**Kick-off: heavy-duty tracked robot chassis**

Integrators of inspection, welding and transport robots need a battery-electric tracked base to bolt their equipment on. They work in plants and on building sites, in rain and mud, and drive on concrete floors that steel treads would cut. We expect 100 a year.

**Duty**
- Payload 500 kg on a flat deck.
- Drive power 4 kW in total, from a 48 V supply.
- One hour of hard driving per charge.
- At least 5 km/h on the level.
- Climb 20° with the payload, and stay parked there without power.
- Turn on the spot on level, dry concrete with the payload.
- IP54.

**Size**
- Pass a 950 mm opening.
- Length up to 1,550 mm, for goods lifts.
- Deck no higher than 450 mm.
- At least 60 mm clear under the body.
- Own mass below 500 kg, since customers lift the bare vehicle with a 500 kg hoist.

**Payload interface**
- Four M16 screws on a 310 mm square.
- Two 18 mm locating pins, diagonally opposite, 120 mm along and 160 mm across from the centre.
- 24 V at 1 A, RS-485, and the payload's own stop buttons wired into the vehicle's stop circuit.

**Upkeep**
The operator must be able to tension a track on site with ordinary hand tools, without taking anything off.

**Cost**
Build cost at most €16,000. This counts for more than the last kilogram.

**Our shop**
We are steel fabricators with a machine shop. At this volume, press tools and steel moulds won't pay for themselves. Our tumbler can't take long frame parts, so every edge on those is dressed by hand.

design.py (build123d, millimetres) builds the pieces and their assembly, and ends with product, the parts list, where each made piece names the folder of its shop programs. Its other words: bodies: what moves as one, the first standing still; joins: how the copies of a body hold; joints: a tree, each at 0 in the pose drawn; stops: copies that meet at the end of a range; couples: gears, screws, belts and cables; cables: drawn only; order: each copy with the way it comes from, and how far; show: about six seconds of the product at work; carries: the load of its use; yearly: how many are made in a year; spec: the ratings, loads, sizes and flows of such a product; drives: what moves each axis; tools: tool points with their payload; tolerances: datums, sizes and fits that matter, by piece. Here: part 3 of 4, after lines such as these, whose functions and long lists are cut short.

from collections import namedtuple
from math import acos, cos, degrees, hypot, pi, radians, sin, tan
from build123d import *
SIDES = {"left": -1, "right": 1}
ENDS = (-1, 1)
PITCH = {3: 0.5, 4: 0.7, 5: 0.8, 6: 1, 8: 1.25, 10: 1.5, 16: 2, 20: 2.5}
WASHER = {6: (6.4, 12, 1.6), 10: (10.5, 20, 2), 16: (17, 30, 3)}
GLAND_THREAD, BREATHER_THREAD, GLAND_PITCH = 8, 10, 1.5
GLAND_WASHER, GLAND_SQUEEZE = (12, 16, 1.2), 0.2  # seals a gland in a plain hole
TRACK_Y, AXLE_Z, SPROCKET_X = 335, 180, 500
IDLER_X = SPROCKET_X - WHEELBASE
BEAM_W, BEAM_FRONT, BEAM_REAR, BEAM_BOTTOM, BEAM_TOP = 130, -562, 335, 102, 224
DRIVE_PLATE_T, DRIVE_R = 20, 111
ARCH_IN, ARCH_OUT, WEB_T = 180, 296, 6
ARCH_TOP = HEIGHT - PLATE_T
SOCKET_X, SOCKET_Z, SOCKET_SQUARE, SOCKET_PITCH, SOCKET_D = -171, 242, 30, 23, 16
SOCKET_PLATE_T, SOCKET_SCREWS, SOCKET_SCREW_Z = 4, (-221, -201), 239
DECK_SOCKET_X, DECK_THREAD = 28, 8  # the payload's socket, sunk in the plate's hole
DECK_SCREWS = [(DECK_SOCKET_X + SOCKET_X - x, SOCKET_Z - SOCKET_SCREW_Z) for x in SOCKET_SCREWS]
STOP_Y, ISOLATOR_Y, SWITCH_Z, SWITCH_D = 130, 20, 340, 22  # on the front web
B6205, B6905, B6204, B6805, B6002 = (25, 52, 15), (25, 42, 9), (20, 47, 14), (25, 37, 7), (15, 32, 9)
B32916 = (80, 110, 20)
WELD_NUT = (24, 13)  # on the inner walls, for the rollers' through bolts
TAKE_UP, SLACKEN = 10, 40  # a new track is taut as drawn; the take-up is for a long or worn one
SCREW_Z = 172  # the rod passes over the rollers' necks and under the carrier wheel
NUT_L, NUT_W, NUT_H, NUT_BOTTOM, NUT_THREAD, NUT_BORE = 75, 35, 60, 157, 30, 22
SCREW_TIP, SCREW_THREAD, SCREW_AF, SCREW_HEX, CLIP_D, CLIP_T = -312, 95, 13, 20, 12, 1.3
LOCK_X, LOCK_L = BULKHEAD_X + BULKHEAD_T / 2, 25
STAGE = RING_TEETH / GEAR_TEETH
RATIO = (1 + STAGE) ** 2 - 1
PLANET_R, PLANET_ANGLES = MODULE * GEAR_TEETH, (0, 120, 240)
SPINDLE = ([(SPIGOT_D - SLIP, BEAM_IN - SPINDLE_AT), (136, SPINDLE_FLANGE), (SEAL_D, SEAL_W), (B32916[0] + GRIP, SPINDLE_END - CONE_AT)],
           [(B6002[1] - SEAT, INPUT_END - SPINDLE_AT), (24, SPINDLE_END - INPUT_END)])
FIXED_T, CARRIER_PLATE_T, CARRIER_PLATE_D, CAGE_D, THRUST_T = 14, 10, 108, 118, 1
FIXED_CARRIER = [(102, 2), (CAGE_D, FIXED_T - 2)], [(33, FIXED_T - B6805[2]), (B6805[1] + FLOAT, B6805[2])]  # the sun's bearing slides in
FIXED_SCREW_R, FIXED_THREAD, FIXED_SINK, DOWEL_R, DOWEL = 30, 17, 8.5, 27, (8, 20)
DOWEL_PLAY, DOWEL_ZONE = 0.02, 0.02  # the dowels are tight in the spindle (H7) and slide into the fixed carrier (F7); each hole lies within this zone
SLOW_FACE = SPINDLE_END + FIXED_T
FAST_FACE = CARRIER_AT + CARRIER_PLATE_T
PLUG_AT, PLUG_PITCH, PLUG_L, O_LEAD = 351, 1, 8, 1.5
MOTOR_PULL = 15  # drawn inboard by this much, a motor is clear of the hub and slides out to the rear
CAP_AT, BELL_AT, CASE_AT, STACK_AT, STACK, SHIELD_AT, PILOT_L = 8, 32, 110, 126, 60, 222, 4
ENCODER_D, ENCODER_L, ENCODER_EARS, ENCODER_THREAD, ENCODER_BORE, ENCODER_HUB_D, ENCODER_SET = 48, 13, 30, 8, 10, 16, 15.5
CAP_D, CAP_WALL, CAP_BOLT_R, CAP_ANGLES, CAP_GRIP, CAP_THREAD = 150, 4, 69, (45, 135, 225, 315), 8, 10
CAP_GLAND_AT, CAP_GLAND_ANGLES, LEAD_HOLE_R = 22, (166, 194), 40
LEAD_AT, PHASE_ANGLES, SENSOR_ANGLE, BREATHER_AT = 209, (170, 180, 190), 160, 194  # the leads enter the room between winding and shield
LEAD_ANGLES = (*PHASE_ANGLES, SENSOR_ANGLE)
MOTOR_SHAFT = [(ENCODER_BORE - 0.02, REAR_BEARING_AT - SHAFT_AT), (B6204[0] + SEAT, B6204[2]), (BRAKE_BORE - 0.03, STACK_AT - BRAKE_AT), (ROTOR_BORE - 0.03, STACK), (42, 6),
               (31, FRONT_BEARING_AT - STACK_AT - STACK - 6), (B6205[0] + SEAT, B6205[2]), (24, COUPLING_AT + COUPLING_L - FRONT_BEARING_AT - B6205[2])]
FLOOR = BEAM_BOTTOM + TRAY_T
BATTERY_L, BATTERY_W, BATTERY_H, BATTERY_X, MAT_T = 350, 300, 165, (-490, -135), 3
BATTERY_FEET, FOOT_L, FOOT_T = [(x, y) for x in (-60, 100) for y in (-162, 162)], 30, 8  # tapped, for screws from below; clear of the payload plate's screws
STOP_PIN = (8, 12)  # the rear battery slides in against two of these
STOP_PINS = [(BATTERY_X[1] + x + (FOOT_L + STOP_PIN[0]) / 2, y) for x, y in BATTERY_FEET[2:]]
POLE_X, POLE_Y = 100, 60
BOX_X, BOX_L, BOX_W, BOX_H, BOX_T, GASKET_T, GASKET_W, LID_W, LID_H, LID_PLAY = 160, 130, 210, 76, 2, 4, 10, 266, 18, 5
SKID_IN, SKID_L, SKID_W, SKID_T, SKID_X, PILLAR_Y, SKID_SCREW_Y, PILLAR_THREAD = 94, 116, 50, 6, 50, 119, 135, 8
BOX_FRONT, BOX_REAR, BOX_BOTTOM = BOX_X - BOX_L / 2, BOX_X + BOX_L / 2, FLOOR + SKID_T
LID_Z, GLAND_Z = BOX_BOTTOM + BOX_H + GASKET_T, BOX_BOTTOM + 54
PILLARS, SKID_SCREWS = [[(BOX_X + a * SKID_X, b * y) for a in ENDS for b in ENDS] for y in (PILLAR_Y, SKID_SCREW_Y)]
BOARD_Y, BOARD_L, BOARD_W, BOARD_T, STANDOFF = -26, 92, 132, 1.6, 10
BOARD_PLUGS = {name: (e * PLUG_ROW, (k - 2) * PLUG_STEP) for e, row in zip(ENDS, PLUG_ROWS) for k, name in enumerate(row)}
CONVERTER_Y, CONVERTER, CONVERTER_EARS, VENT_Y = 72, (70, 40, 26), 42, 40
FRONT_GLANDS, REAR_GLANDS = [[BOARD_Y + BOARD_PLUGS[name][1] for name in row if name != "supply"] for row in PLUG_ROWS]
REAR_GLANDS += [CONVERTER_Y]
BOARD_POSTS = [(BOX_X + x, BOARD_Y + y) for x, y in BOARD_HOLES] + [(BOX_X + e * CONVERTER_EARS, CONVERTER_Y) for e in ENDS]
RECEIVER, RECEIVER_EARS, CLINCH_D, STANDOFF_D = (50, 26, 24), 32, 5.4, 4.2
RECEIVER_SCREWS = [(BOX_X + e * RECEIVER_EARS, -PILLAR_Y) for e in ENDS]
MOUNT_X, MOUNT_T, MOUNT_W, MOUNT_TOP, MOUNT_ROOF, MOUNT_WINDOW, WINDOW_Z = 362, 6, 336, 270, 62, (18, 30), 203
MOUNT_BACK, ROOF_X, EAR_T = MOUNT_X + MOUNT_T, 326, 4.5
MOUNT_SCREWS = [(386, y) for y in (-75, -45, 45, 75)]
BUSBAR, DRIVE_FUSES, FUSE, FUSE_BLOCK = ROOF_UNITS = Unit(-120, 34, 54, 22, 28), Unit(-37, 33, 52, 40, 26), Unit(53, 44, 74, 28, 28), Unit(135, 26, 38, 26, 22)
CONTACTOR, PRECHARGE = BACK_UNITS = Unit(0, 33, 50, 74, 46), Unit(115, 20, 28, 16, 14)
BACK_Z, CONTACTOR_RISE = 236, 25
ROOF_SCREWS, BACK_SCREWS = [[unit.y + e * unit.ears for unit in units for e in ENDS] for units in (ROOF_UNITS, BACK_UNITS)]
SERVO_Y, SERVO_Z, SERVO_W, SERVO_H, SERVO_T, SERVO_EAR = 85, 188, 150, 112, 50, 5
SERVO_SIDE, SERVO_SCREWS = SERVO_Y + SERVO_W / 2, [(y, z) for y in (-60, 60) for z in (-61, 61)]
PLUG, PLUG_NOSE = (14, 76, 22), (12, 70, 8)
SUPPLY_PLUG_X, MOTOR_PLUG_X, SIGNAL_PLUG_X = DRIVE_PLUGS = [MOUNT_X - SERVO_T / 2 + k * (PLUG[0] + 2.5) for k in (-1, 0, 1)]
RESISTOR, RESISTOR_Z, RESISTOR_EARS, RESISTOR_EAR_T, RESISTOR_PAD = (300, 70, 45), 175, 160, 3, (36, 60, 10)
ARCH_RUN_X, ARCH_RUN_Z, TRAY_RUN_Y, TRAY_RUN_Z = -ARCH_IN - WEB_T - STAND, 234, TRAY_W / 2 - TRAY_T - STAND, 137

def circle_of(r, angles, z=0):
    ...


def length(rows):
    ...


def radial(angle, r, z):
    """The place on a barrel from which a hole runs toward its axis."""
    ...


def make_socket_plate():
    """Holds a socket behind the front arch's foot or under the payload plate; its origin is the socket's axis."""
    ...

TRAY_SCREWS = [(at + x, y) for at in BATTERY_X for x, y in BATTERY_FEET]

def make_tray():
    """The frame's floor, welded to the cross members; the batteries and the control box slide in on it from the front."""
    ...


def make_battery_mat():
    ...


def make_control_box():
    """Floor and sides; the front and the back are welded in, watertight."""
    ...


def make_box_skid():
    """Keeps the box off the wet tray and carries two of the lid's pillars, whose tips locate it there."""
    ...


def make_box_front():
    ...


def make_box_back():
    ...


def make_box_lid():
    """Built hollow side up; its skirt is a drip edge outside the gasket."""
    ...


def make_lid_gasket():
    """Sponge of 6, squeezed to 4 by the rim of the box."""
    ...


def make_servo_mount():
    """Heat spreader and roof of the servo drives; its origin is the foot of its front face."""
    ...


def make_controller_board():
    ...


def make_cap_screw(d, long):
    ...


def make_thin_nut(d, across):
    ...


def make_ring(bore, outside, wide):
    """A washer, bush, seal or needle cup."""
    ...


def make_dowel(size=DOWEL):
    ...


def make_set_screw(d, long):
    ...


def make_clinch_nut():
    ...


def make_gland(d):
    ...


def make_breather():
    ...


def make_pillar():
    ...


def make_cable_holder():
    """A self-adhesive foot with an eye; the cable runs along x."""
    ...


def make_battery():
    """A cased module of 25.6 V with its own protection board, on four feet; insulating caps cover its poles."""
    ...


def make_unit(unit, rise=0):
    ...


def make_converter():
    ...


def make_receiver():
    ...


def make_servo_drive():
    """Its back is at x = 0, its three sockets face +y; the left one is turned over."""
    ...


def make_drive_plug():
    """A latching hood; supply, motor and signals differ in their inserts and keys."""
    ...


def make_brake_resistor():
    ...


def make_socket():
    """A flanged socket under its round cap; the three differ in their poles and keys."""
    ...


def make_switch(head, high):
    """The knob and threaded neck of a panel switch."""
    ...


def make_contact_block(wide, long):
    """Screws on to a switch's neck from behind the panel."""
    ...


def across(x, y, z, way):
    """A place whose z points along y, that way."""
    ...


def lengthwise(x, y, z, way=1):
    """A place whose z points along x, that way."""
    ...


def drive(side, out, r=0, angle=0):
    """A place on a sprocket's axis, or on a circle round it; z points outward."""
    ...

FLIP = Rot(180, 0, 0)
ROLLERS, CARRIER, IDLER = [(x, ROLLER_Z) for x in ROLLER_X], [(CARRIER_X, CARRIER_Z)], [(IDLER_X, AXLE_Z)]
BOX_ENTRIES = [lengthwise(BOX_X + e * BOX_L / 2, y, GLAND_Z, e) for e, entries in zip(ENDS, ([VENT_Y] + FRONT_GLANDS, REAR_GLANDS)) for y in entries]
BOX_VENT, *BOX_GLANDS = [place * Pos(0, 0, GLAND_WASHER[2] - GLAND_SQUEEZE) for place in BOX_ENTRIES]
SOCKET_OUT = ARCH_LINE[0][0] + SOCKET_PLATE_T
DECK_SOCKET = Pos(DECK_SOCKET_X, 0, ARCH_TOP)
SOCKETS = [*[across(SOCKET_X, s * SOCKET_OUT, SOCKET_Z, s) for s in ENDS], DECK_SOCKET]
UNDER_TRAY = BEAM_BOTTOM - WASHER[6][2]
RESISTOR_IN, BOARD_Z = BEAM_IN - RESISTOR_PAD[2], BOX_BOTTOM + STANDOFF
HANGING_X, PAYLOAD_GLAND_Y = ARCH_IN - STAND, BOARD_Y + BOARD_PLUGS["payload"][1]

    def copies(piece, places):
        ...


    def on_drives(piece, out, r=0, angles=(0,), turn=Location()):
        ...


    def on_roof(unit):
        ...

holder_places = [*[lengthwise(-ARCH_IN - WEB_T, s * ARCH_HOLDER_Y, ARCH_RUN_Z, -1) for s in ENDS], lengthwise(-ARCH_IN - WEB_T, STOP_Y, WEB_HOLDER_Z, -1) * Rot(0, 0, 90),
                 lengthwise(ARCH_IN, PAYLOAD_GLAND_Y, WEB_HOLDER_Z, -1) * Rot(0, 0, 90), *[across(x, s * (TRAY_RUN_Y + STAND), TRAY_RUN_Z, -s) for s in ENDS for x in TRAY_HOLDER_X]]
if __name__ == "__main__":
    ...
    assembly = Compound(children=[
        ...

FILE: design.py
        *on_drives(make_set_screw(3, 3), BELL_AT - ENCODER_SET, turn=radial(0, MOTOR_SHAFT[0][0] / 2 + 3, 0)),  # Encoder set screw
        *on_drives(make_cap_screw(3, 8), BELL_AT - 2, ENCODER_EARS, (90, 270), FLIP),  # Encoder screw
        *copies(make_gland(12), [drive(s, at) * radial(a, r, 0) for s in ENDS for at, r, angles in ((LEAD_AT, DRIVE_R, LEAD_ANGLES), (CAP_GLAND_AT, CAP_D / 2, CAP_GLAND_ANGLES)) for a in angles]),  # Motor gland
        *copies(make_breather(), [*[drive(s, BREATHER_AT) * radial(0, DRIVE_R, 0) for s in ENDS], BOX_VENT]),  # Breather

        Pos(0, 0, BEAM_BOTTOM) * make_tray(),  # Tray-1
        *copies(make_dowel(STOP_PIN), [Pos(x, y, BEAM_BOTTOM) for x, y in STOP_PINS]),  # Stop pin
        *copies(make_ring(*WASHER[6]), [Pos(x, y, UNDER_TRAY) for x, y in TRAY_SCREWS + SKID_SCREWS]),  # Tray washer
        *copies(make_cap_screw(6, 14), [Pos(x, y, UNDER_TRAY) * FLIP for x, y in SKID_SCREWS]),  # Tray screw
        *copies(make_battery_mat(), [Pos(x, 0, FLOOR) for x in BATTERY_X]),  # Battery mat
        *copies(make_battery(), [Pos(x, 0, FLOOR) for x in BATTERY_X]),  # Battery
        *copies(make_cap_screw(6, 16), [Pos(x, y, UNDER_TRAY) * FLIP for x, y in TRAY_SCREWS]),  # Battery screw
        *copies(make_box_skid(), [Pos(BOX_X, 0, FLOOR) * Rot(0, 0, 90 - 90 * s) for s in ENDS]),  # Box skid
        Pos(BOX_X, 0, BOX_BOTTOM) * make_control_box(),  # Control box-1
        lengthwise(BOX_FRONT, 0, 0) * make_box_front(),  # Box front-1
        lengthwise(BOX_REAR - BOX_T, 0, 0) * make_box_back(),  # Box back-1
        Pos(BOX_X, 0, LID_Z + BOX_T) * FLIP * make_box_lid(),  # Box lid-1
        Pos(BOX_X, 0, LID_Z) * FLIP * make_lid_gasket(),  # Lid gasket-1
        *copies(make_pillar(), [Pos(x, y, BOX_BOTTOM) for x, y in PILLARS]),  # Pillar
        *copies(make_cap_screw(5, 10), [Pos(x, y, LID_Z + BOX_T) for x, y in PILLARS]),  # Lid screw
        *copies(make_gland(12), BOX_GLANDS),  # Box gland
        *copies(make_thin_nut(12, 18), [place * Pos(0, 0, -BOX_T) * FLIP for place in BOX_ENTRIES]),  # Box gland nut
        *copies(make_ring(*GLAND_WASHER), [place * Pos(0, 0, -GLAND_SQUEEZE / 2) for place in BOX_ENTRIES]),  # Gland washer
        *copies(make_ring(3, STANDOFF_D, STANDOFF), [Pos(x, y, BOX_BOTTOM) for x, y in BOARD_POSTS]),  # Standoff
        Pos(BOX_X, BOARD_Y, BOARD_Z) * make_controller_board(),  # Controller board-1
        Pos(BOX_X, CONVERTER_Y, BOARD_Z) * make_converter(),  # Converter-1
        *copies(make_cap_screw(3, 6), [Pos(x, y, BOARD_Z + BOARD_T) for x, y in BOARD_POSTS]),  # Board screw
        Pos(BOX_X, -PILLAR_Y, LID_Z + BOX_T) * make_receiver(),  # Receiver-1
        *copies(make_clinch_nut(), [Pos(x, y, LID_Z) * FLIP for x, y in RECEIVER_SCREWS]),  # Clinch nut
        *copies(make_cap_screw(4, 10), [Pos(x, y, LID_Z + BOX_T + EAR_T) for x, y in RECEIVER_SCREWS]),  # Receiver screw
        Pos(MOUNT_X, 0, FLOOR) * make_servo_mount(),  # Servo mount-1
        *copies(make_cap_screw(6, 12), [Pos(x, y, FLOOR + MOUNT_T) for x, y in MOUNT_SCREWS]),  # Mount screw
        *copies(make_servo_drive(), [Pos(MOUNT_X, s * SERVO_Y, SERVO_Z) * Rot(90 - 90 * s, 0, 0) for s in ENDS]),  # Servo drive
        *copies(make_cap_screw(5, 10), [lengthwise(MOUNT_X - SERVO_EAR, s * SERVO_Y + y, SERVO_Z + z, -1) for s in ENDS for y, z in SERVO_SCREWS]),  # Servo screw
        *copies(make_drive_plug(), [across(SUPPLY_PLUG_X, s * SERVO_SIDE, SERVO_Z, s) for s in ENDS]),  # Supply plug
        *copies(make_drive_plug(), [across(MOTOR_PLUG_X, s * SERVO_SIDE, SERVO_Z, s) for s in ENDS]),  # Motor plug
        *copies(make_drive_plug(), [across(SIGNAL_PLUG_X, s * SERVO_SIDE, SERVO_Z, s) for s in ENDS]),  # Signal plug
        on_roof(BUSBAR),  # Busbar-1
        on_roof(DRIVE_FUSES),  # Drive fuses-1
        on_roof(FUSE),  # Fuse-1
        on_roof(FUSE_BLOCK),  # Fuse block-1
        lengthwise(MOUNT_BACK, CONTACTOR.y, BACK_Z) * make_unit(CONTACTOR, CONTACTOR_RISE),  # Contactor-1
        lengthwise(MOUNT_BACK, PRECHARGE.y, BACK_Z) * make_unit(PRECHARGE),  # Precharge resistor-1
        *copies(make_cap_screw(4, 10), [Pos(ROOF_X, y, MOUNT_TOP + EAR_T) for y in ROOF_SCREWS] + [lengthwise(MOUNT_BACK + EAR_T, y, BACK_Z) for y in BACK_SCREWS]),  # Unit screw
        *copies(make_brake_resistor(), [across(0, s * RESISTOR_IN, RESISTOR_Z, -s) for s in ENDS]),  # Brake resistor
        *copies(make_cap_screw(6, 12), [across(e * RESISTOR_EARS, s * (RESISTOR_IN - RESISTOR_EAR_T), RESISTOR_Z, -s) for s in ENDS for e in ENDS]),  # Resistor screw
        *copies(make_socket_plate(), [*[across(SOCKET_X, s * (SOCKET_OUT - SOCKET_PLATE_T / 2), SOCKET_Z, -1) for s in ENDS], DECK_SOCKET * Pos(0, 0, -SOCKET_PLATE_T / 2) * Rot(0, 0, 180)]),  # Socket plate
        *copies(make_cap_screw(5, 10), [across(x, s * SOCKET_OUT, SOCKET_SCREW_Z, s) for s in ENDS for x in SOCKET_SCREWS] + [Pos(x, y, ARCH_TOP - SOCKET_PLATE_T) * FLIP for x, y in DECK_SCREWS]),  # Socket plate screw
        SOCKETS[0] * make_socket(),  # Release socket-1
        SOCKETS[1] * make_socket(),  # Socket-1
        SOCKETS[2] * make_socket(),  # Payload socket-1
        *copies(make_cap_screw(3, 6), [place * Pos(a * SOCKET_PITCH / 2, b * SOCKET_PITCH / 2, 3) for place in SOCKETS for a in ENDS for b in ENDS]),  # Socket screw
        lengthwise(-ARCH_OUT, STOP_Y, SWITCH_Z, -1) * make_switch(40, 32),  # Stop button-1
        lengthwise(WEB_T - ARCH_OUT, STOP_Y, SWITCH_Z, -1) * make_contact_block(36, 40),  # Stop contacts-1
        lengthwise(-ARCH_OUT, ISOLATOR_Y, SWITCH_Z, -1) * make_switch(46, 24),  # Isolator knob-1
        lengthwise(WEB_T - ARCH_OUT, ISOLATOR_Y, SWITCH_Z, -1) * make_contact_block(50, 68),  # Isolator body-1
        *copies(make_cable_holder(), holder_places),  # Cable holder
    ])


# ---------------------------------------------------------------- pieces

FRAME_PAINT, RED, BLACKENED, STEEL = "#303032 paint", "#f0202a paint", "blackened steel", "steel"
S235, S355, C45, CHROMOLY, CASE_STEEL, ALUMINIUM = "mild steel S235", "structural steel S355", "steel C45", "alloy steel 42CrMo4", "case-hardening steel 16MnCr5", "aluminium 6061-T6"
MADE = [
    (S355, FRAME_PAINT, ["Side beam"]),  # the cold-forming grade S355MC to EN 10149-2, which takes the beam's tight folds
    (S235, FRAME_PAINT, ["Lifting strap", "Front skin", "Rear skin", "Cross member", "Upper rail", "Motor cover", "Tray", "Fork nut"]),
    (S355, FRAME_PAINT, ["Lower rail", "Brace", "Bulkhead", "End plate", "Carrier lug", "Drive plate", "Gusset", "Front web", "Inner web", "Rear web",
                         "Payload plate", "Socket plate", "Fork bar", "Fork bridge", "Idler", "Carrier wheel", "Rod guide", "Resistor pad", "Eye doubler", "Box skid"]),
    ("steel DC01", FRAME_PAINT, ["Control box", "Box front", "Box back", "Box lid"]),
    ("ductile iron", FRAME_PAINT, ["Roller wheel", "Hub"]),
    (C45, FRAME_PAINT, ["Sprocket", "Spindle"]),
    (C45, BLACKENED, ["Roller sleeve", "Idler hub", "Carrier hub", "Roller axle", "Idler axle", "Spacer", "Carrier spacer", "Idler spacer", "Tension screw", "Tension rod", "Stop bush"]),
    (C45, STEEL, ["Planet carrier", "Carrier cheek", "Carrier post"]),
    (C45, RED, ["Drum cover"]),
    (CHROMOLY, RED, ["Drum"]),
    (CHROMOLY, STEEL, ["Motor shaft", "Fixed carrier"]),
    (CASE_STEEL, STEEL, ["Planet", "Planet pin", "Slow pin", "Sun gear", "Sun shaft"]),
    (ALUMINIUM, FRAME_PAINT, ["Front shield", "Motor case", "Encoder cap"]),
    ("aluminium A356", FRAME_PAINT, ["End bell"]),
    ("aluminium 5052-H32", "black anodised aluminium", ["Servo mount"]),
    ("rubber NR", "black rubber", ["Battery mat"]),
    ("foam", "black rubber", ["Lid gasket"]),
    ("FR4", "green plastic", ["Controller board"]),
]
STANDARD = {  # the screws go in with medium threadlocker, which also seals the threads that pass through a wall
    "ISO4762 M16x150": ["Axle screw"], "ISO4762 M16x35": ["Idler screw"], "ISO4762 M10x45": ["Sprocket screw"], "ISO4762 M10x30": ["Spindle screw"],
    "ISO4762 M8x25": ["Disc screw"], "ISO4762 M8x20": ["Carrier screw"], "ISO4762 M8x16": ["Plate screw"], "ISO4762 M6x60": ["Brake screw"],
    "ISO4762 M6x30": ["Case screw"], "ISO4762 M6x20": ["Bell screw"], "ISO4762 M6x16": ["Battery screw"], "ISO4762 M6x14": ["Tray screw"],
    "ISO4762 M6x12": ["Cover screw", "Mount screw", "Resistor screw"], "ISO4762 M5x10": ["Lid screw", "Socket plate screw", "Servo screw"], "ISO4762 M4x16": ["Cap screw"],
    "ISO4762 M4x10": ["Unit screw", "Receiver screw"], "ISO4762 M3x8": ["Encoder screw"], "ISO4762 M3x6": ["Board screw", "Socket screw"], "ISO10642 M8x40": ["Cheek screw"],
    "ISO4017 M10x20": ["Stop bolt"], "ISO4017 M8x35": ["Motor bolt"], "ISO4026 M8x25": ["Lock screw"], "ISO4026 M3x3": ["Encoder set screw"],
    "CLINCH M4": ["Clinch nut"], "ISO2338 8x20": ["Dowel", "Stator pin"], "ISO2338 8x12": ["Stop pin"], "DIN6799 12": ["Screw clip"],
    "ISO7089 M16": ["Axle washer", "Screw washer"], "ISO7089 M10": ["Sprocket washer", "Stop washer"], "ISO7089 M6": ["Cover washer", "Tray washer"],
    "ISO4035 M12x1.5": ["Box gland nut"], "GLAND M12": ["Box gland", "Motor gland"], "STANDOFF M3x10": ["Standoff"], "FOOT 20x13": ["Cover pad"], "ORING 131x3": ["Drum O-ring"],
    "BEARING 6205": ["Front bearing outer", "Front bearing inner"], "BEARING 6204": ["Rear bearing outer", "Rear bearing inner"],
    "BEARING 6805": ["Sun bearing outer", "Sun bearing inner"], "BEARING 6002": ["Input bearing outer", "Input bearing inner"],
}
BLACK = "black plastic"
UNITS = {  # what is bought: its name, then each of its pieces with finish and grams
    "rubber track 180 x 72 x 41, steel cord, forged cores and open windows": [("Track", "#3a3a3c rubber", 28000)],
    "ball bearing 6205-2RS C3, 25 x 52 x 15": [(f"{place} bearing {ring}", STEEL, grams) for place in ("Roller", "Idler") for ring, grams in (("outer", 88), ("inner", 42))],
    "ball bearing 6905-2RS C3, 25 x 42 x 9": [("Carrier bearing outer", STEEL, 28), ("Carrier bearing inner", STEEL, 14)],
    "shaft seal with dust lip 30 x 52 x 7, NBR": [("Roller seal", "black rubber", 18)],
    "shaft seal with dust lip 30 x 42 x 7, NBR": [("Carrier seal", "black rubber", 9)],
    "shim ring 17 x 30 x 0.5": [("Axle shim", STEEL, 2)],
    "square weld nut DIN 928 M16": [("Weld nut", FRAME_PAINT, 38)],
    "spring pin ISO 8752 4 x 18": [("Rod pin", BLACKENED, 1)],
    "taper roller bearing 32916, 80 x 110 x 20": [("Hub bearing cone", STEEL, 390), ("Hub bearing cup", STEEL, 160)],
    "steel-cased cassette seal 90 x 120 x 14": [("Hub seal sleeve", STEEL, 70), ("Hub seal case", STEEL, 70)],
    "shim ring DIN 988 80 x 100 x 1": [("Hub shim", STEEL, 22)],
    "taper plug DIN 906 M10 x 1": [("Oil plug", BLACKENED, 4)],
    "ball bearing disc spring 46.5 x 30.5 x 0.6": [("Bearing spring", BLACKENED, 5)],
    "needle roller bearing HK1616": [("Needle bearing", STEEL, 16)],
    "thrust washer AS1629, hardened": [("Thrust washer", STEEL, 4)],
    "shaft seal 15 x 32 x 7, NBR": [("Input seal", "black rubber", 8)],
    "parallel key DIN 6885 A 8 x 7 x 22": [("Key", STEEL, 9)],

    "frameless servo motor 48 V 2 kW, 28 Nm rated, 40 Nm peak, to 1500 rpm, with thermistor": [("Stator", "copper", 7400), ("Rotor", STEEL, 3800)],
    "spring-applied holding brake 24 V 30 W, 45 Nm": [("Brake body", BLACKENED, 3100), ("Brake disc", STEEL, 350)],
    "incremental encoder 5 V, 2500 lines with commutation tracks": [("Encoder body", BLACK, 60), ("Encoder hub", "aluminium", 10)],
    "breather plug M12 x 1.5, IP67": [("Breather", "stainless steel", 25)],
    "sealing washer for M12 glands, 12 x 16 x 1.2, NBR": [("Gland washer", "black rubber", 0.2)],
    "LiFePO4 battery 25.6 V 120 Ah with BMS, protection and thermistor, sealed case IP65, covered poles": [("Battery", "#6ed414 plastic", 23400)],
    "hexagon pillar M5 x 80, male and female": [("Pillar", "zinc steel", 33)],
    "fuse 125 A 80 V in a covered holder, IP54": [("Fuse", BLACK, 130)],
    "twin fuse holder with cover, two fuses 70 A 80 V, IP54": [("Drive fuses", BLACK, 120)],
    "fuse block 58 V with cover, a stud for 25 mm2 and a minus bar, blade fuses 20 A, 5 A and 2 A, IP54": [("Fuse block", BLACK, 60)],
    "sealed contactor 200 A 80 V with covered studs, coil 24 V 4 W": [("Contactor", BLACK, 430)],
    "busbar 250 A on an insulated base, with cover": [("Busbar", BLACK, 120)],
    "DC converter 48 V to 24 V 6 A, short-circuit proof": [("Converter", "aluminium", 180)],
    "precharge resistor 220 ohm 25 W, potted leads": [("Precharge resistor", "aluminium", 15)],
    "radio control receiver 24 V with two safety stop relays, IP65": [("Receiver", BLACK, 120)],
    "servo drive 48 V, 80 A rated, 120 A peak, chopper 40 A, CAN, IP54": [("Servo drive", "black anodised aluminium", 1300)],
    "keyed supply plug, 4 poles 80 A and 2 signal poles": [("Supply plug", BLACK, 60)],
    "keyed motor plug, 3 poles, 120 A": [("Motor plug", BLACK, 60)],
    "keyed signal plug, 26 poles": [("Signal plug", BLACK, 40)],
    "braking resistor 1.5 ohm 1000 W with thermal switch, IP65": [("Brake resistor", "black anodised aluminium", 1900)],
    "flanged charging socket with cap, 3 poles with pilot, key A, 60 V 20 A, IP67": [("Socket", BLACK, 30)],
    "flanged socket with cap, 4 poles, key B, 24 V 5 A, IP67": [("Release socket", BLACK, 30)],
    "flanged socket with cap and bridging plug, 8 poles, key C, 24 V 5 A, IP67": [("Payload socket", BLACK, 30)],
    "emergency stop button 22 mm, latching, two contacts, 24 V 6 A, IP65": [("Stop button", "red plastic", 40), ("Stop contacts", BLACK, 40)],
    "battery isolator switch 22 mm, 60 V 200 A, IP65": [("Isolator knob", "red plastic", 50), ("Isolator body", BLACK, 220)],
    "self-adhesive stand-off cable holder, to 7 mm": [("Cable holder", BLACK, 2)],
}


def thread(male, d, pitch, start, end):
    return {"male": male, "d": d, "pitch": pitch, "from": start, "to": end}


NECK_THREAD = (SWITCH_D, 1.5)
THREADS = {
    "Tension screw": [thread(True, 20, PITCH[20], (0, 0, 0), (0, 0, SCREW_THREAD))],
    "Fork nut": [thread(False, 20, PITCH[20], (NUT_L, 0, 0), (NUT_L - NUT_THREAD, 0, 0))],
    "Encoder hub": [thread(False, 3, PITCH[3], (ENCODER_HUB_D / 2, 0, ENCODER_SET), (ENCODER_BORE / 2, 0, ENCODER_SET))],
    "Oil plug": [thread(True, 10, PLUG_PITCH, (0, 0, 0), (0, 0, -PLUG_L))],
    "Breather": [thread(True, 12, GLAND_PITCH, (0, 0, 0), (0, 0, -BREATHER_THREAD))],
    "Weld nut": [thread(False, 16, PITCH[16], (0, 0, 0), (0, 0, WELD_NUT[1]))],
    "Battery": [thread(False, 6, PITCH[6], (x, y, 0), (x, y, FOOT_T)) for x, y in BATTERY_FEET],
    "Pillar": [thread(True, 5, PITCH[5], (0, 0, 0), (0, 0, -PILLAR_THREAD)), thread(False, 5, PITCH[5], (0, 0, LID_Z - BOX_BOTTOM), (0, 0, LID_Z - BOX_BOTTOM - 12))],
    **{name: [thread(True, *NECK_THREAD, (0, 0, 0), (0, 0, -WEB_T - 12))] for name in ("Stop button", "Isolator knob")},
    **{name: [thread(False, *NECK_THREAD, (0, 0, 0), (0, 0, -15))] for name in ("Stop contacts", "Isolator body")},
}
pieces = {name: {"folder": name.lower().replace(" ", "_"), "material": material, "finish": finish} for material, finish, names in MADE for name in names}
pieces |= {name: {"bought": standard, **({"finish": "zinc steel"} if standard.startswith("ISO4762") else {})} for standard, names in STANDARD.items() for name in names}
pieces |= {name: {"bought": unit, "finish": finish, "grams": grams} for unit, parts in UNITS.items() for name, finish, grams in parts}
pieces["Track"]["material"] = "rubber NR"
pieces["Bearing spring"]["flexible"] = True
pieces["Weld nut"]["material"] = S235
pieces["Gland washer"]["material"] = "rubber NBR"
for name in ("Input seal", "Roller seal", "Carrier seal"):
    pieces[name]["material"] = "rubber NBR"  # rubber over a steel insert
for name in THREADS:
    pieces[name]["threads"] = THREADS[name]


def dowelled(face, register, z, size):
    """The drawing's limits for three dowel holes, from the face that seats and the bearing's seat."""
    return {"general": "ISO 2768-mK", "datums": [face, register],
            "features": [{"at": at, "size": size, "position": DOWEL_ZONE, "ra": 0.8} for at in circle_of(DOWEL_R, PLANET_ANGLES, z)]}


SPINDLE_L = length(SPINDLE[0])
TOLERANCES = {"Spindle": dowelled((-DOWEL_R, 0, SPINDLE_L), (SPINDLE[0][-1][0] / 2, 0, SPINDLE_L - B32916[2] / 2), SPINDLE_L - DOWEL[1] / 4, "H7"),
              "Fixed carrier": dowelled((-DOWEL_R, 0, 0), (FIXED_CARRIER[1][-1][0] / 2, 0, FIXED_T - B6805[2] / 2), DOWEL[1] / 4, "JS7")}


# ---------------------------------------------------------------- bodies, joints and order of assembly

def named(name, count=1, first=0):
    return [f"{name}-{first + k + 1}" for k in range(count)]


def put(copies, way=None, travel=0):
    copies = [copies] if isinstance(copies, str) else copies
    return {"put": copies, "from": way, "travel": travel} if way else {"put": copies}


def moved(copy, *path):
    return {"put": [copy], "path": path}


def group(name, *steps):
    return {"group": name, "steps": list(steps)}


def joined(how, copies, *others):
    return [[copy, other, how] for copy in ([copies] if isinstance(copies, str) else copies) for other in others]


def hinge(name, at, on="frame", axis=(0, 1, 0), **more):
    return {"name": name, "type": "hinge", "on": on, "moves": name, "at": at, "axis": axis, **more}


def on_drive(side, out, r=0, angle=0):
    return tuple(drive(side, out, r, angle).position)


ABOVE, BELOW, AHEAD, BEHIND = (0, 0, 1), (0, 0, -1), (-1, 0, 0), (1, 0, 0)
FROM_ENDS = [(0, e, 0) for e in ENDS]
# 2 kW: the rated torque to 680 rpm, less above. At a sprocket, 20 degrees of slope with the payload ask 280 N m; the brake holds three times what that slope pulls.
MOTOR_RPM, MOTOR_RATED, MOTOR_PEAK, GEAR_YIELD, PAYLOAD = 1500, 28, 40, 0.94, 500
bodies, joins, joints, stops, couples, drives = {"frame": []}, [], [], [], [], []
beams, running_gear, hub_drives = [], [], []

for i, (side, s) in enumerate(SIDES.items()):
    outboard, inboard, middle = (0, s, 0), (0, -s, 0), s * TRACK_Y

    def one(name):
        return f"{name}-{i + 1}"

    def own(name, count):
        return named(name, count, i * count)

    def bearing(place, k=i):
        return [f"{place} bearing {ring}-{k + 1}" for ring in ("outer", "inner")]

    # the side beam's weldment
    beam = one("Side beam")
    straps, nuts = own("Lifting strap", 2), own("Weld nut", 4)
    fittings = own("Upper rail", 2) + own("Lower rail", 2) + own("Brace", 2) + own("Carrier lug", 2) + own("Resistor pad", 2) + straps + nuts[:3]
    joins += joined("weld", fittings + [one("Bulkhead"), one("End plate"), one("Rod guide"), one("Drive plate")], beam)
    joins += joined("weld", own("Gusset", 2), one("Drive plate"), one("End plate")) + joined("weld", own("Brace", 2), one("Bulkhead")) + joined("weld", nuts[3], own("Carrier lug", 2)[1 - i])
    joins += joined("weld", ["Front web-1", "Rear web-1", "Front skin-1", "Rear skin-1"] + named("Inner web", 2) + named("Cross member", 2), beam)
    for strap, doubler in zip(straps, own("Eye doubler", 2)):
        joins += joined("weld", doubler, strap)
        beams.append(group(f"eye of {strap}", put(strap), put(doubler, inboard, 25)))
    beams.append(group(
        f"{side} beam", put(beam), put(own("Upper rail", 2), AHEAD, 260),
        *[moved(brace, (0, -e * 6, 0), (0, 0, -110)) for e, brace in zip(ENDS, own("Brace", 2))],
        *[moved(rail, (0, -e * 6, 0), (-260, 0, 0)) for e, rail in zip(ENDS, own("Lower rail", 2))],
        put([one("Bulkhead"), one("Rod guide")], BELOW, 120), put(one("End plate"), BEHIND, 10), put(own("Carrier lug", 2), ABOVE, 20), put(nuts + own("Resistor pad", 2), inboard, 20),
        put([f"@eye of {strap}" for strap in straps], outboard, 20), put(one("Drive plate"), inboard, 20), put(own("Gusset", 2), outboard, 140)))

    # rollers and idler: two half rollers on a sleeve, or a disc on a hub; two bearings on a fixed axle, packed with grease behind two seals that run on its spacers
    wheels = [(f"{side} {place} roller", "Roller", 3 * i + k, axis, f"Roller axle-{4 * i + k + 1}", *[named(name, 2, 6 * i + 2 * k) for name in ("Spacer", "Roller seal", "Roller wheel")])
              for k, (place, axis) in enumerate(zip(("front", "middle", "rear"), ROLLERS))]
    wheels += [(f"{side} carrier roller", "Carrier", i, CARRIER[0], f"Roller axle-{4 * i + 4}", own("Carrier spacer", 2), own("Carrier seal", 2), [one("Carrier wheel")]),
               (f"{side} idler", "Idler", i, IDLER[0], one("Idler axle"), own("Idler spacer", 2), named("Roller seal", 2, 12 + 2 * i), [one("Idler")])]
    for name, kind, k, (x, z), shaft, spacers, seals, rims in wheels:
        twin, screws = len(rims) == 2, own("Disc screw", 6) if kind == "Idler" else []
        hub, rings = f"{kind} {'sleeve' if twin else 'hub'}-{k + 1}", [bearing(kind, 2 * k + end) for end in range(2)]
        bodies[name] = [hub, *rims, *screws, *seals, *[outer for outer, _ in rings]]
        joins += joined("press", [] if screws else rims, hub) + joined("press", spacers, shaft)
        for (outer, _), seal, seat in zip(rings, seals, rims if twin else [hub, hub]):
            joins += joined("press", [outer, seal], seat)
        joints.append(hinge(name, (x, middle, z), f"{side} fork" if kind == "Idler" else "frame"))
        couples.append({"follows": name, "drive": f"{side} sprocket", "between": [rims[0], one("Sprocket")], "belt": one("Track")})
        running_gear.append(group(
            name, put(hub), *[put(rim, way, 70) for rim, way in zip(rims, FROM_ENDS if twin else [outboard])], *[put(screw, inboard, 45) for screw in screws], put(rings[0], FROM_ENDS[0], 30),
            put(shaft, FROM_ENDS[1], 130), put(rings[1], FROM_ENDS[1], 40), *[put(copy, way, 30) for row in (seals, spacers) for copy, way in zip(row, FROM_ENDS)]))

    # the idler's fork and its screw
    fork, tensioner, lock = f"{side} fork", f"{side} tensioner", f"{side} lock screw"
    fork_washers, stop = named("Axle washer", 2, 8 + 2 * i), [one("Stop bush"), one("Stop washer"), one("Stop bolt")]
    shims, fork_shims = own("Axle shim", 8), named("Axle shim", 2, 16 + 2 * i)
    bodies[fork] = [one("Fork bridge"), one("Fork nut"), one("Idler axle"), *own("Fork bar", 2), *own("Idler bearing inner", 2),
                    *own("Idler spacer", 2), *fork_shims, *fork_washers, *own("Idler screw", 2), *stop]
    bodies[tensioner], bodies[lock] = [one(name) for name in ("Tension screw", "Screw clip", "Tension rod", "Rod pin")], [one("Lock screw")]
    joins += joined("weld", own("Fork bar", 2) + [one("Fork nut")], one("Fork bridge")) + joined("snap", one("Screw clip"), one("Tension screw"))
    joins += joined("press", one("Rod pin"), one("Tension screw"), one("Tension rod"))
    joints.insert(0, {"name": fork, "type": "slide", "on": "frame", "moves": fork, "at": (IDLER_X, middle, AXLE_Z), "axis": BEHIND, "range": (-TAKE_UP, SLACKEN)})
    joints.append(hinge(tensioner, (SCREW_TIP, middle, SCREW_Z), axis=BEHIND, range=(-360 * SLACKEN / PITCH[20], 360 * TAKE_UP / PITCH[20]),
                        after={lock: 360}, holds_by=[one("Lock screw"), one("Tension screw")]))
    joints.append(hinge(lock, (LOCK_X, middle, SCREW_Z), axis=ABOVE, type="screw", pitch=PITCH[8], range=(0, 360 * (LOCK_L + 2) / PITCH[8]), comes_out=True))
    stops.append({"joint": lock, "at": 0, "between": [one("Lock screw"), one("Tension screw")]})
    stops += [{"joint": fork, "at": end, "between": [one("Stop bush"), beam]} for end in (-TAKE_UP, SLACKEN)]
    couples.append({"follows": fork, "drive": tensioner, "ratio": -PITCH[20] / 360, "between": [one("Fork nut"), one("Tension screw")]})
    running_gear += [
        group(tensioner, put(one("Tension screw")), put(own("Screw washer", 2)[0], BEHIND, 50)),
        put(f"@{tensioner}", AHEAD, 450), put(own("Screw washer", 2)[1], BEHIND, 35), put(one("Screw clip"), BELOW, 95), put(one("Lock screw"), ABOVE, 50),
        put(one("Tension rod"), BEHIND, 470), put(one("Rod pin"), BELOW, 90),
        group(fork, put(one("Fork bridge")), put(one("Fork nut"), BEHIND, 10), *[put(bar, way, 10) for bar, way in zip(own("Fork bar", 2), FROM_ENDS)],
              put(f"@{side} idler", AHEAD, 170), put(fork_shims, AHEAD, 50), *[put(copy, way, 40) for row in (fork_washers, own("Idler screw", 2)) for copy, way in zip(row, FROM_ENDS)]),
        put(f"@{fork}", AHEAD, 300), *[put(copy, ABOVE, 25) for copy in stop],
        put([f"@{name}" for name, *_ in wheels[:3]], BELOW, 100), put(shims[:6], BELOW, 40), put(f"@{side} carrier roller", ABOVE, 90), put(shims[6:], ABOVE, 40),
        put(own("Axle washer", 4), outboard, 35), put(own("Axle screw", 4), outboard, 160)]

    # the hub drive: rotor, fast planets, carrier, slow planets, drum
    sprocket, rotor, carrier, axis = f"{side} sprocket", f"{side} rotor", f"{side} planet carrier", on_drive(s, TRACK_Y)
    planets, needles, pins, thrust = own("Planet", 6), own("Needle bearing", 6), own("Slow pin", 3) + own("Planet pin", 3), own("Thrust washer", 9)
    cones, cups, keys = own("Hub bearing cone", 2), own("Hub bearing cup", 2), own("Key", 2)
    bodies[sprocket] = [one(name) for name in ("Sprocket", "Drum", "Drum cover", "Oil plug", "Hub", "Drum O-ring", "Hub seal case")] + cups + own("Sprocket washer", 12) + own("Sprocket screw", 12)
    bodies[rotor] = [one(name) for name in ("Motor shaft", "Rotor", "Front bearing inner", "Rear bearing inner", "Brake disc", "Encoder hub", "Encoder set screw", "Sun shaft", "Input bearing inner")] + keys
    bodies[carrier] = [one("Planet carrier"), one("Sun gear"), one("Sun bearing inner"), *pins[3:], *thrust[3:6]]
    joints += [hinge(name, axis) for name in (sprocket, rotor, carrier)]
    for k, angle in enumerate(2 * PLANET_ANGLES):
        fast = k >= 3
        name = f"{side} {'fast' if fast else 'slow'} planet {k % 3 + 1}"
        bodies[name] = [planets[k], needles[k]]  # the needles go with their cup
        joins += joined("press", needles[k], planets[k]) + joined("press", pins[k], one("Planet carrier" if fast else "Fixed carrier"))
        joints.append(hinge(name, on_drive(s, FAST_FACE if fast else SLOW_FACE, PLANET_R, angle), carrier if fast else "frame"))
        couples.append({"follows": name, "drive": sprocket, "ratio": STAGE * (1 + STAGE * fast), "between": [planets[k], one("Drum")], **({"planet": True} if fast else {})})
    couples += [{"follows": carrier, "drive": f"{side} slow planet 1", "ratio": -1, "between": [one("Sun gear"), planets[0]]},
                {"follows": rotor, "drive": f"{side} fast planet 1", "ratio": -RATIO / (STAGE * (1 + STAGE)), "between": [one("Sun shaft"), planets[3]], "planet": True}]
    drives.append({"joint": sprocket, "by": [one("Stator"), one("Rotor")], "rated": round(MOTOR_RATED * RATIO * GEAR_YIELD), "peak": round(MOTOR_PEAK * RATIO * GEAR_YIELD),
                   "speed": MOTOR_RPM * 6 / RATIO, "brake": True})
    for seat, copies in (("Spindle", [one("Hub seal sleeve"), one("Input bearing outer"), one("Input seal"), *cones, *own("Dowel", 3)]), ("Hub", [one("Hub seal case"), *cups]),
                         ("Fixed carrier", own("Carrier post", 3)), ("Carrier cheek", pins[:3] + own("Carrier post", 3)),
                         ("Motor case", [one("Stator"), one("Stator pin")]), ("Sun gear", [one("Planet carrier"), one("Sun bearing inner")]),
                         ("Front shield", [one("Front bearing outer")]), ("Motor shaft", [one("Front bearing inner"), one("Rear bearing inner")])):
        joins += joined("press", copies, one(seat))
    joins += joined("glue", one("Rotor"), one("Motor shaft")) + joined("glue", one("Drum cover"), one("Drum"))  # retaining compound
    joins += joined("glue", one("Cover pad"), "Motor cover-1")
    plugs = [one(f"{kind} plug") for kind in ("Supply", "Motor", "Signal")]
    joins += joined("press", plugs, one("Servo drive"))  # they plug in by hand and latch
    gland_ways = [tuple(drive(s, 0, 1, a).position - drive(s, 0).position) for a in LEAD_ANGLES + CAP_GLAND_ANGLES]
    hub_drives += [
        *[group(f"{side} planet {k + 1}", put(planets[k]), put(needles[k], outboard, 20)) for k in range(6)],
        # the hub takes its cups and its seal on the bench; a tube through its bore then drives the inner cone home on the spindle
        group(f"{side} hub shell", put(one("Hub")), put(cups[0], inboard, 40), put(cups[1], outboard, 25), put(cones[0], inboard, 40), put([one("Hub seal sleeve"), one("Hub seal case")], inboard, 20)),
        group(f"{side} hub", put(one("Spindle")), put(bearing("Input"), inboard, 25), put(one("Input seal"), inboard, 15), put(f"@{side} hub shell", outboard, 65),
              put(cones[1], outboard, 25), put(one("Hub shim"), outboard, 5), put(own("Dowel", 3), outboard, 15), put(one("Fixed carrier"), outboard, 15), put(own("Carrier screw", 6), outboard, 30),
              put(pins[:3] + own("Carrier post", 3), outboard, 15), put(thrust[:3], outboard, 30), put([f"@{side} planet {k}" for k in (1, 2, 3)], outboard, 30),
              put(thrust[6:], outboard, 12), put(one("Carrier cheek"), outboard, 10), put(own("Cheek screw", 3), outboard, 45)),
        put(f"@{side} hub", outboard, 20), put(own("Spindle screw", 6), inboard, 35),
        group(rotor, put(one("Motor shaft")), put(keys[1], BEHIND, 10), put(one("Rotor"), inboard, 175), put(keys[0], BEHIND, 10), put(bearing("Front"), outboard, 30)),
        group(f"{side} stator", put(one("Motor case")), put(one("Stator"), inboard, 95), put(one("Stator pin"), AHEAD, 25)),
        group(f"{side} bell", put(one("End bell")), put(one("Bearing spring"), outboard, 80), put(bearing("Rear"), outboard, 80),
              put([one("Brake body"), one("Brake disc")], outboard, 70), put(own("Brake screw", 3), outboard, 75)),
        group(f"{side} motor", put(one("Front shield")), put(f"@{rotor}", inboard, 60), put(f"@{side} stator", inboard, 195), put(own("Case screw", 6), outboard, 70),
              put(f"@{side} bell", inboard, 105), put(own("Bell screw", 8), inboard, 90), put([one("Encoder body"), one("Encoder hub")], inboard, 20), put(own("Encoder screw", 2), inboard, 25),
              put(one("Encoder set screw"), BEHIND, 110),
              put(one("Encoder cap"), inboard, 30), put(own("Cap screw", 4), inboard, 45), *[put(gland, way, 15) for gland, way in zip(own("Motor gland", len(gland_ways)), gland_ways)], put(one("Breather"), BEHIND, 15)),
        moved(f"@{side} motor", (0, -s * MOTOR_PULL, 0), (260, 0, 0)), put(own("Motor bolt", 6), outboard, 135), *[moved(plug, (0, s * 20, 0), (0, 0, 160)) for plug in plugs],
        group(carrier, put(one("Planet carrier")), put(one("Sun gear"), inboard, 15), put(bearing("Sun"), inboard, 10),
              put(thrust[3:6], outboard, 5), put([f"@{side} planet {k}" for k in (4, 5, 6)], outboard, 5), put(pins[3:], outboard, 30)),
        put(f"@{carrier}", outboard, 45), put(one("Sun shaft"), outboard, 185), put(one("Drum O-ring"), outboard, 100),
        group(f"{side} drum", put(one("Drum")), put(one("Drum cover"), outboard, 10), put(one("Oil plug"), (0, 0, s), 15)),
        put(f"@{side} drum", outboard, 105), put(one("Sprocket"), outboard, 100), put(own("Sprocket washer", 12), outboard, 80), put(own("Sprocket screw", 12), outboard, 120)]

joins += joined("weld", ["Front web-1", "Inner web-1"], "Front skin-1") + joined("weld", ["Inner web-2", "Rear web-1"], "Rear skin-1")
joins += joined("weld", named("Drive plate", 2), "Rear web-1")
joins += joined("weld", named("Cross member", 2), "Tray-1") + joined("press", named("Stop pin", 2), "Tray-1") + joined("glue", named("Battery mat", 2), "Tray-1")
joins += joined("weld", ["Box front-1", "Box back-1"] + named("Box skid", 2), "Control box-1") + joined("press", named("Standoff", len(BOARD_POSTS)), "Control box-1")
joins += joined("press", named("Clinch nut", 2), "Box lid-1") + joined("glue", "Lid gasket-1", "Box lid-1")
joins += joined("glue", named("Cable holder", 3), "Inner web-1") + joined("glue", "Cable holder-4", "Inner web-2") + joined("glue", named("Cable holder", 4, 4), "Tray-1")
front_glands, rear_glands = len(FRONT_GLANDS), len(REAR_GLANDS)


def socket_steps(k, socket, way, comes_from):
    return [group(f"socket {k + 1}", put(f"Socket plate-{k + 1}"), put(socket, way, 20), put(named("Socket screw", 4, 4 * k), way, 15)),
            put(f"@socket {k + 1}", comes_from, 50), put(named("Socket plate screw", 2, 2 * k), comes_from, 45)]


servos = [
    group("servos", put("Servo mount-1"), put(named("Servo drive", 2), AHEAD, 65), put(named("Servo screw", 8), AHEAD, 65),
          put(["Busbar-1", "Drive fuses-1", "Fuse-1", "Fuse block-1"], ABOVE, 10), put(named("Unit screw", len(ROOF_SCREWS)), ABOVE, 40),
          put(["Contactor-1", "Precharge resistor-1"], BEHIND, 35), put(named("Unit screw", len(BACK_SCREWS), len(ROOF_SCREWS)), BEHIND, 55)),
    put("@servos", ABOVE, 200), put(named("Mount screw", len(MOUNT_SCREWS)), ABOVE, 200)]
electrics = [
    *[step for k, s in enumerate(ENDS) for step in (
        moved(f"Brake resistor-{k + 1}", (0, -s * 9, 0), (0, 0, 270)), put(named("Resistor screw", 2, 2 * k), (0, -s, 0), 80))],
    group("lid", put("Box lid-1"), put(named("Clinch nut", 2), BELOW, 20), put("Lid gasket-1", BELOW, 20), put("Receiver-1", ABOVE, 10), put(named("Receiver screw", 2), ABOVE, 35)),
    group("box", put("Control box-1"), put("Box front-1", AHEAD, 10), put("Box back-1", BEHIND, 10), put(named("Box skid", 2), BELOW, 10), put(named("Standoff", len(BOARD_POSTS)), BELOW, 20),
          put(named("Gland washer", 1 + front_glands), AHEAD, 5), put(["Breather-3"] + named("Box gland", front_glands), AHEAD, 15), put(named("Box gland nut", 1 + front_glands), BEHIND, 10),
          put(named("Gland washer", rear_glands, 1 + front_glands), BEHIND, 5), put(named("Box gland", rear_glands, front_glands), BEHIND, 10), put(named("Box gland nut", rear_glands, 1 + front_glands), AHEAD, 10),
          put(["Controller board-1", "Converter-1"], ABOVE, 70), put(named("Board screw", len(BOARD_POSTS)), ABOVE, 75), put(named("Pillar", 4), ABOVE, 90),
          put("@lid", ABOVE, 20), put(named("Lid screw", 4), ABOVE, 35)),
    moved("@box", (0, 0, 6), (-150, 0, 0), (0, 0, 290)), put(named("Tray washer", 4, 8), BELOW, 35), put(named("Tray screw", 4), BELOW, 50),
    put(named("Battery mat", 2), ABOVE, 50), moved("Battery-2", (0, 0, 3), (-750, 0, 0)), put("Battery-1", AHEAD, 400),
    put(named("Tray washer", 8), BELOW, 35), put(named("Battery screw", 8), BELOW, 50), put(named("Cable holder", 4, 4), ABOVE, 30),
    *socket_steps(0, "Release socket-1", FROM_ENDS[0], FROM_ENDS[0]), *socket_steps(1, "Socket-1", FROM_ENDS[1], FROM_ENDS[1])]
*deck_socket, deck_socket_screws = socket_steps(2, "Payload socket-1", ABOVE, BELOW)
order = [
    *beams, put("@left beam"), put(named("Cross member", 2), BELOW, 10), put("@right beam", ABOVE, 10), put("Tray-1", ABOVE, 200),
    put(["Front web-1", "Rear web-1"] + named("Inner web", 2), ABOVE, 180), put(["Front skin-1", "Rear skin-1"], ABOVE, 160), put(named("Stop pin", 2), BELOW, 45),
    put(["Stop button-1", "Isolator knob-1"], AHEAD, 25), *[moved(block, (15, 0, 0), (0, 0, -100)) for block in ("Stop contacts-1", "Isolator body-1")],
    *[moved(holder, (-5, 0, 0), inward, (-500, 0, 0)) for holder, inward in zip(named("Cable holder", 3), ((0, 150, 0), (0, -150, 0), (0, 0, -100)))], put("Cable holder-4", AHEAD, 30),
    *running_gear, *servos, *hub_drives, *electrics,
    deck_socket[0], group("deck", put("Payload plate-1"), deck_socket[1], deck_socket_screws), put("@deck", ABOVE, 20), put(named("Plate screw", 8), BELOW, 330),
    group("cover", put("Motor cover-1"), put(named("Cover pad", 2), BELOW, 10)), put("@cover", ABOVE, 40), put(named("Cover washer", 5), BEHIND, 15), put(named("Cover screw", 5), BEHIND, 15),
    *[{"put": [track], "in_place": "wound"} for track in named("Track", 2)]]  # endless: levered over sprocket and idler with the fork drawn back


# ---------------------------------------------------------------- wiring

def lead(d, colour, *corners):
    """A cable along straight runs, bent to a little over three diameters at each corner."""
    corners = [Vector(corner) for corner in corners]
    ways = [(b - a).normalized() for a, b in zip(corners, corners[1:])]
    points = [(corners[0], ways[0])]
    for corner, before, after in zip(corners[1:], ways, ways[1:]):
        reach = 3.05 * d * tan(radians(before.get_angle(after)) / 2)
        points += [(corner - before * reach, before), (corner + after * reach, after)]
    points.append((corners[-1], ways[-1]))
    return {"d": d, "finish": f"{colour} rubber", "through": [["frame", [round(v, 1) for v in point], [round(v, 3) for v in way]] for point, way in points]}


def from_board(name):
    """From a socket of the board, straight up to the height of its gland."""
    x, y = BOX_X + BOARD_PLUGS[name][0], BOARD_Y + BOARD_PLUGS[name][1]
    return (x, y, PLUG_Z), (x, y, GLAND_Z)


def from_socket(side):
    """Through the arch's foot and along the tray's wall."""
    return [(x, side * y, z) for x, y, z in (
        (SOCKET_X, SOCKET_OUT - 14, SOCKET_Z), (SOCKET_X, TRACK_Y + 17, ARCH_RUN_Z), (ARCH_RUN_X, TRACK_Y - 16, ARCH_RUN_Z), (ARCH_RUN_X, TRAY_RUN_Y, ARCH_RUN_Z),
        (-140, TRAY_RUN_Y, TRAY_RUN_Z), (DROP_X, TRAY_RUN_Y, TRAY_RUN_Z))]


def terminal(unit, way, y, z=0):
    """A place on the front (way -1) or the back of a unit on the roof."""
    return ROOF_X + way * unit.wide / 2, unit.y + y, POLE_Z + z


def level_to(x, place):
    """The corner at x from which a cable runs lengthwise to that place, and the place."""
    return (x, *place[1:]), place


MAIN_D, HEAVY_D, FEED_D, SIGNAL_D, PAIR_D, WIRE_D = 9.5, 9, 6.5, 5, 4, 3  # 25 mm2, two of 6 and two thin, 10 mm2 or up to eight cores, four cores, two cores, 2.5 mm2
POLE_Z, PLUG_Z, AERIAL_Z, LOW_Z = FLOOR + MAT_T + BATTERY_H + 8, BOARD_Z + BOARD_T + 8, LID_Z + 14, FLOOR + 14
DROP_X, LANES = 50, (262, 270, 278, 294)  # the planes in which cables cross the chassis, before and behind the box
FRONT_POLE, REAR_POLE = [x + POLE_X for x in BATTERY_X]
STUD_X, STUD_Y, LINK_X, MINUS_X, PRECHARGE_X, SENSOR_X = MOUNT_BACK + CONTACTOR.high / 2, CONTACTOR.long / 2, 403, 356, MOUNT_BACK + PRECHARGE.high / 2, 382
HOOD_Y, HOOD_FRONT, HOOD_BACK = SERVO_SIDE + PLUG[2] / 2, SUPPLY_PLUG_X - PLUG[0] / 2, SIGNAL_PLUG_X + PLUG[0] / 2
FEED_HIGH, FEED_LOW, CHOPPER_Z, BYPASS_Z = 216, 200, 165, 218
PRECHARGE_BOTTOM, PRECHARGE_TOP = [BACK_Z + e * PRECHARGE.wide / 2 for e in ENDS]
MAIN_IN, MAIN_OUT, MINUS_IN, BRANCHES_IN = terminal(FUSE, -1, -26), terminal(FUSE, 1, 26), terminal(BUSBAR, -1, -20), terminal(DRIVE_FUSES, 1, -19)
BLOCK_PLUS, BLOCK_MINUS, BLOCK_PRECHARGE = terminal(FUSE_BLOCK, 1, 0), terminal(FUSE_BLOCK, 1, -13, -9), terminal(FUSE_BLOCK, 1, 13, -9)
BLOCK_PILOT, BLOCK_CONVERTER, BLOCK_CHARGE = [terminal(FUSE_BLOCK, -1, y) for y in (-14, -2, 13)]
CONVERTER_IN, CONVERTER_OUT = [[(BOX_X + x, CONVERTER_Y, z) for z in (BOARD_Z + CONVERTER[2], GLAND_Z)] for x in (25, -20)]


def feed(start, lane, side, z):
    return lead(FEED_D, "black", start, (lane, *start[1:]), *level_to(lane, (HOOD_FRONT, side * HOOD_Y, z)))


cables = [
    lead(MAIN_D, "red", (FRONT_POLE, POLE_Y, POLE_Z), (-265, POLE_Y, POLE_Z), (-265, ISOLATOR_Y + 14, SWITCH_Z - 20)),
    lead(MAIN_D, "red", (-240, ISOLATOR_Y, SWITCH_Z - 25), (-240, ISOLATOR_Y, POLE_Z), (REAR_POLE, -POLE_Y, POLE_Z)),
    lead(MAIN_D, "red", (REAR_POLE, POLE_Y, POLE_Z), (100, POLE_Y, POLE_Z), *level_to(200, MAIN_IN)),
    lead(MAIN_D, "black", (FRONT_POLE, -POLE_Y, POLE_Z), (-150, -95, POLE_Z), *level_to(100, MINUS_IN)),
    lead(MAIN_D, "red", *level_to(STUD_X, MAIN_OUT)[::-1], (STUD_X, STUD_Y, POLE_Z)),
    lead(MAIN_D, "red", (STUD_X, -STUD_Y, POLE_Z), *level_to(STUD_X, BRANCHES_IN)),
    lead(MAIN_D, "red", (LINK_X, STUD_Y, POLE_Z), *level_to(LINK_X, BLOCK_PLUS)),
    lead(WIRE_D, "black", *level_to(MINUS_X, BLOCK_MINUS)[::-1], *level_to(MINUS_X, terminal(BUSBAR, 1, 20, -9))),
    lead(WIRE_D, "red", *level_to(PRECHARGE_X, BLOCK_PRECHARGE)[::-1], *[(PRECHARGE_X, PRECHARGE.y + 7, z) for z in (PRECHARGE_TOP + 12, PRECHARGE_TOP)]),
    lead(WIRE_D, "red", *[(PRECHARGE_X, PRECHARGE.y - 7, z) for z in (PRECHARGE_BOTTOM, BYPASS_Z)],  # under the contactor to its load side
         *[(PRECHARGE_X, -2 * STUD_Y, z) for z in (BYPASS_Z, PRECHARGE_TOP + 12)], (PRECHARGE_X, -STUD_Y, PRECHARGE_TOP + 12)),
    feed(terminal(DRIVE_FUSES, -1, -13), LANES[2], -1, FEED_LOW), feed(terminal(BUSBAR, -1, -2), LANES[2], -1, FEED_HIGH),
    feed(terminal(DRIVE_FUSES, -1, 13), LANES[2], 1, FEED_HIGH), feed(terminal(BUSBAR, -1, 18), LANES[0], 1, FEED_LOW),
    lead(PAIR_D, "grey", *CONVERTER_IN, (LANES[3], CONVERTER_Y, GLAND_Z), *level_to(LANES[3], BLOCK_CONVERTER)),
    lead(PAIR_D, "grey", *CONVERTER_OUT, *from_board("supply")[::-1]),
    lead(PAIR_D, "grey", *from_board("pilot"), (LANES[3], *from_board("pilot")[1][1:]), *level_to(LANES[3], BLOCK_PILOT)),
    lead(PAIR_D, "grey", *from_board("contactor"), (LANES[0], *from_board("contactor")[1][1:]), (ARCH_OUT - WEB_T, 0, WINDOW_Z), (STUD_X, 0, WINDOW_Z),
         (STUD_X, 0, BACK_Z + CONTACTOR_RISE - CONTACTOR.wide / 2)),
    lead(SIGNAL_D, "grey", (WEB_T + 40 - ARCH_OUT, STOP_Y, SWITCH_Z), (ARCH_RUN_X, STOP_Y, SWITCH_Z), (ARCH_RUN_X, STOP_Y, POLE_Z), (DROP_X, STOP_Y, POLE_Z),
         (DROP_X, from_board("stop")[0][1], AERIAL_Z), *level_to(DROP_X, from_board("stop")[1]), from_board("stop")[0]),
    lead(FEED_D, "grey", (BOX_X, RECEIVER[1] / 2 - PILLAR_Y, AERIAL_Z), *[(x, from_board("receiver")[0][1], AERIAL_Z) for x in (BOX_X, DROP_X)],
         *level_to(DROP_X, from_board("receiver")[1]), from_board("receiver")[0]),
    lead(FEED_D, "black", (DECK_SOCKET_X + SOCKET_D / 2, 0, ARCH_TOP - 10), (90, PAYLOAD_GLAND_Y, ARCH_TOP - 14),
         *[(x, PAYLOAD_GLAND_Y, z) for x, z in ((HANGING_X, ARCH_TOP - 14), (HANGING_X, 240), (DROP_X, 220))], *level_to(DROP_X, from_board("payload")[1]), from_board("payload")[0]),
    lead(SIGNAL_D, "black", *from_socket(-1), *level_to(DROP_X, from_board("release")[1]), from_board("release")[0]),
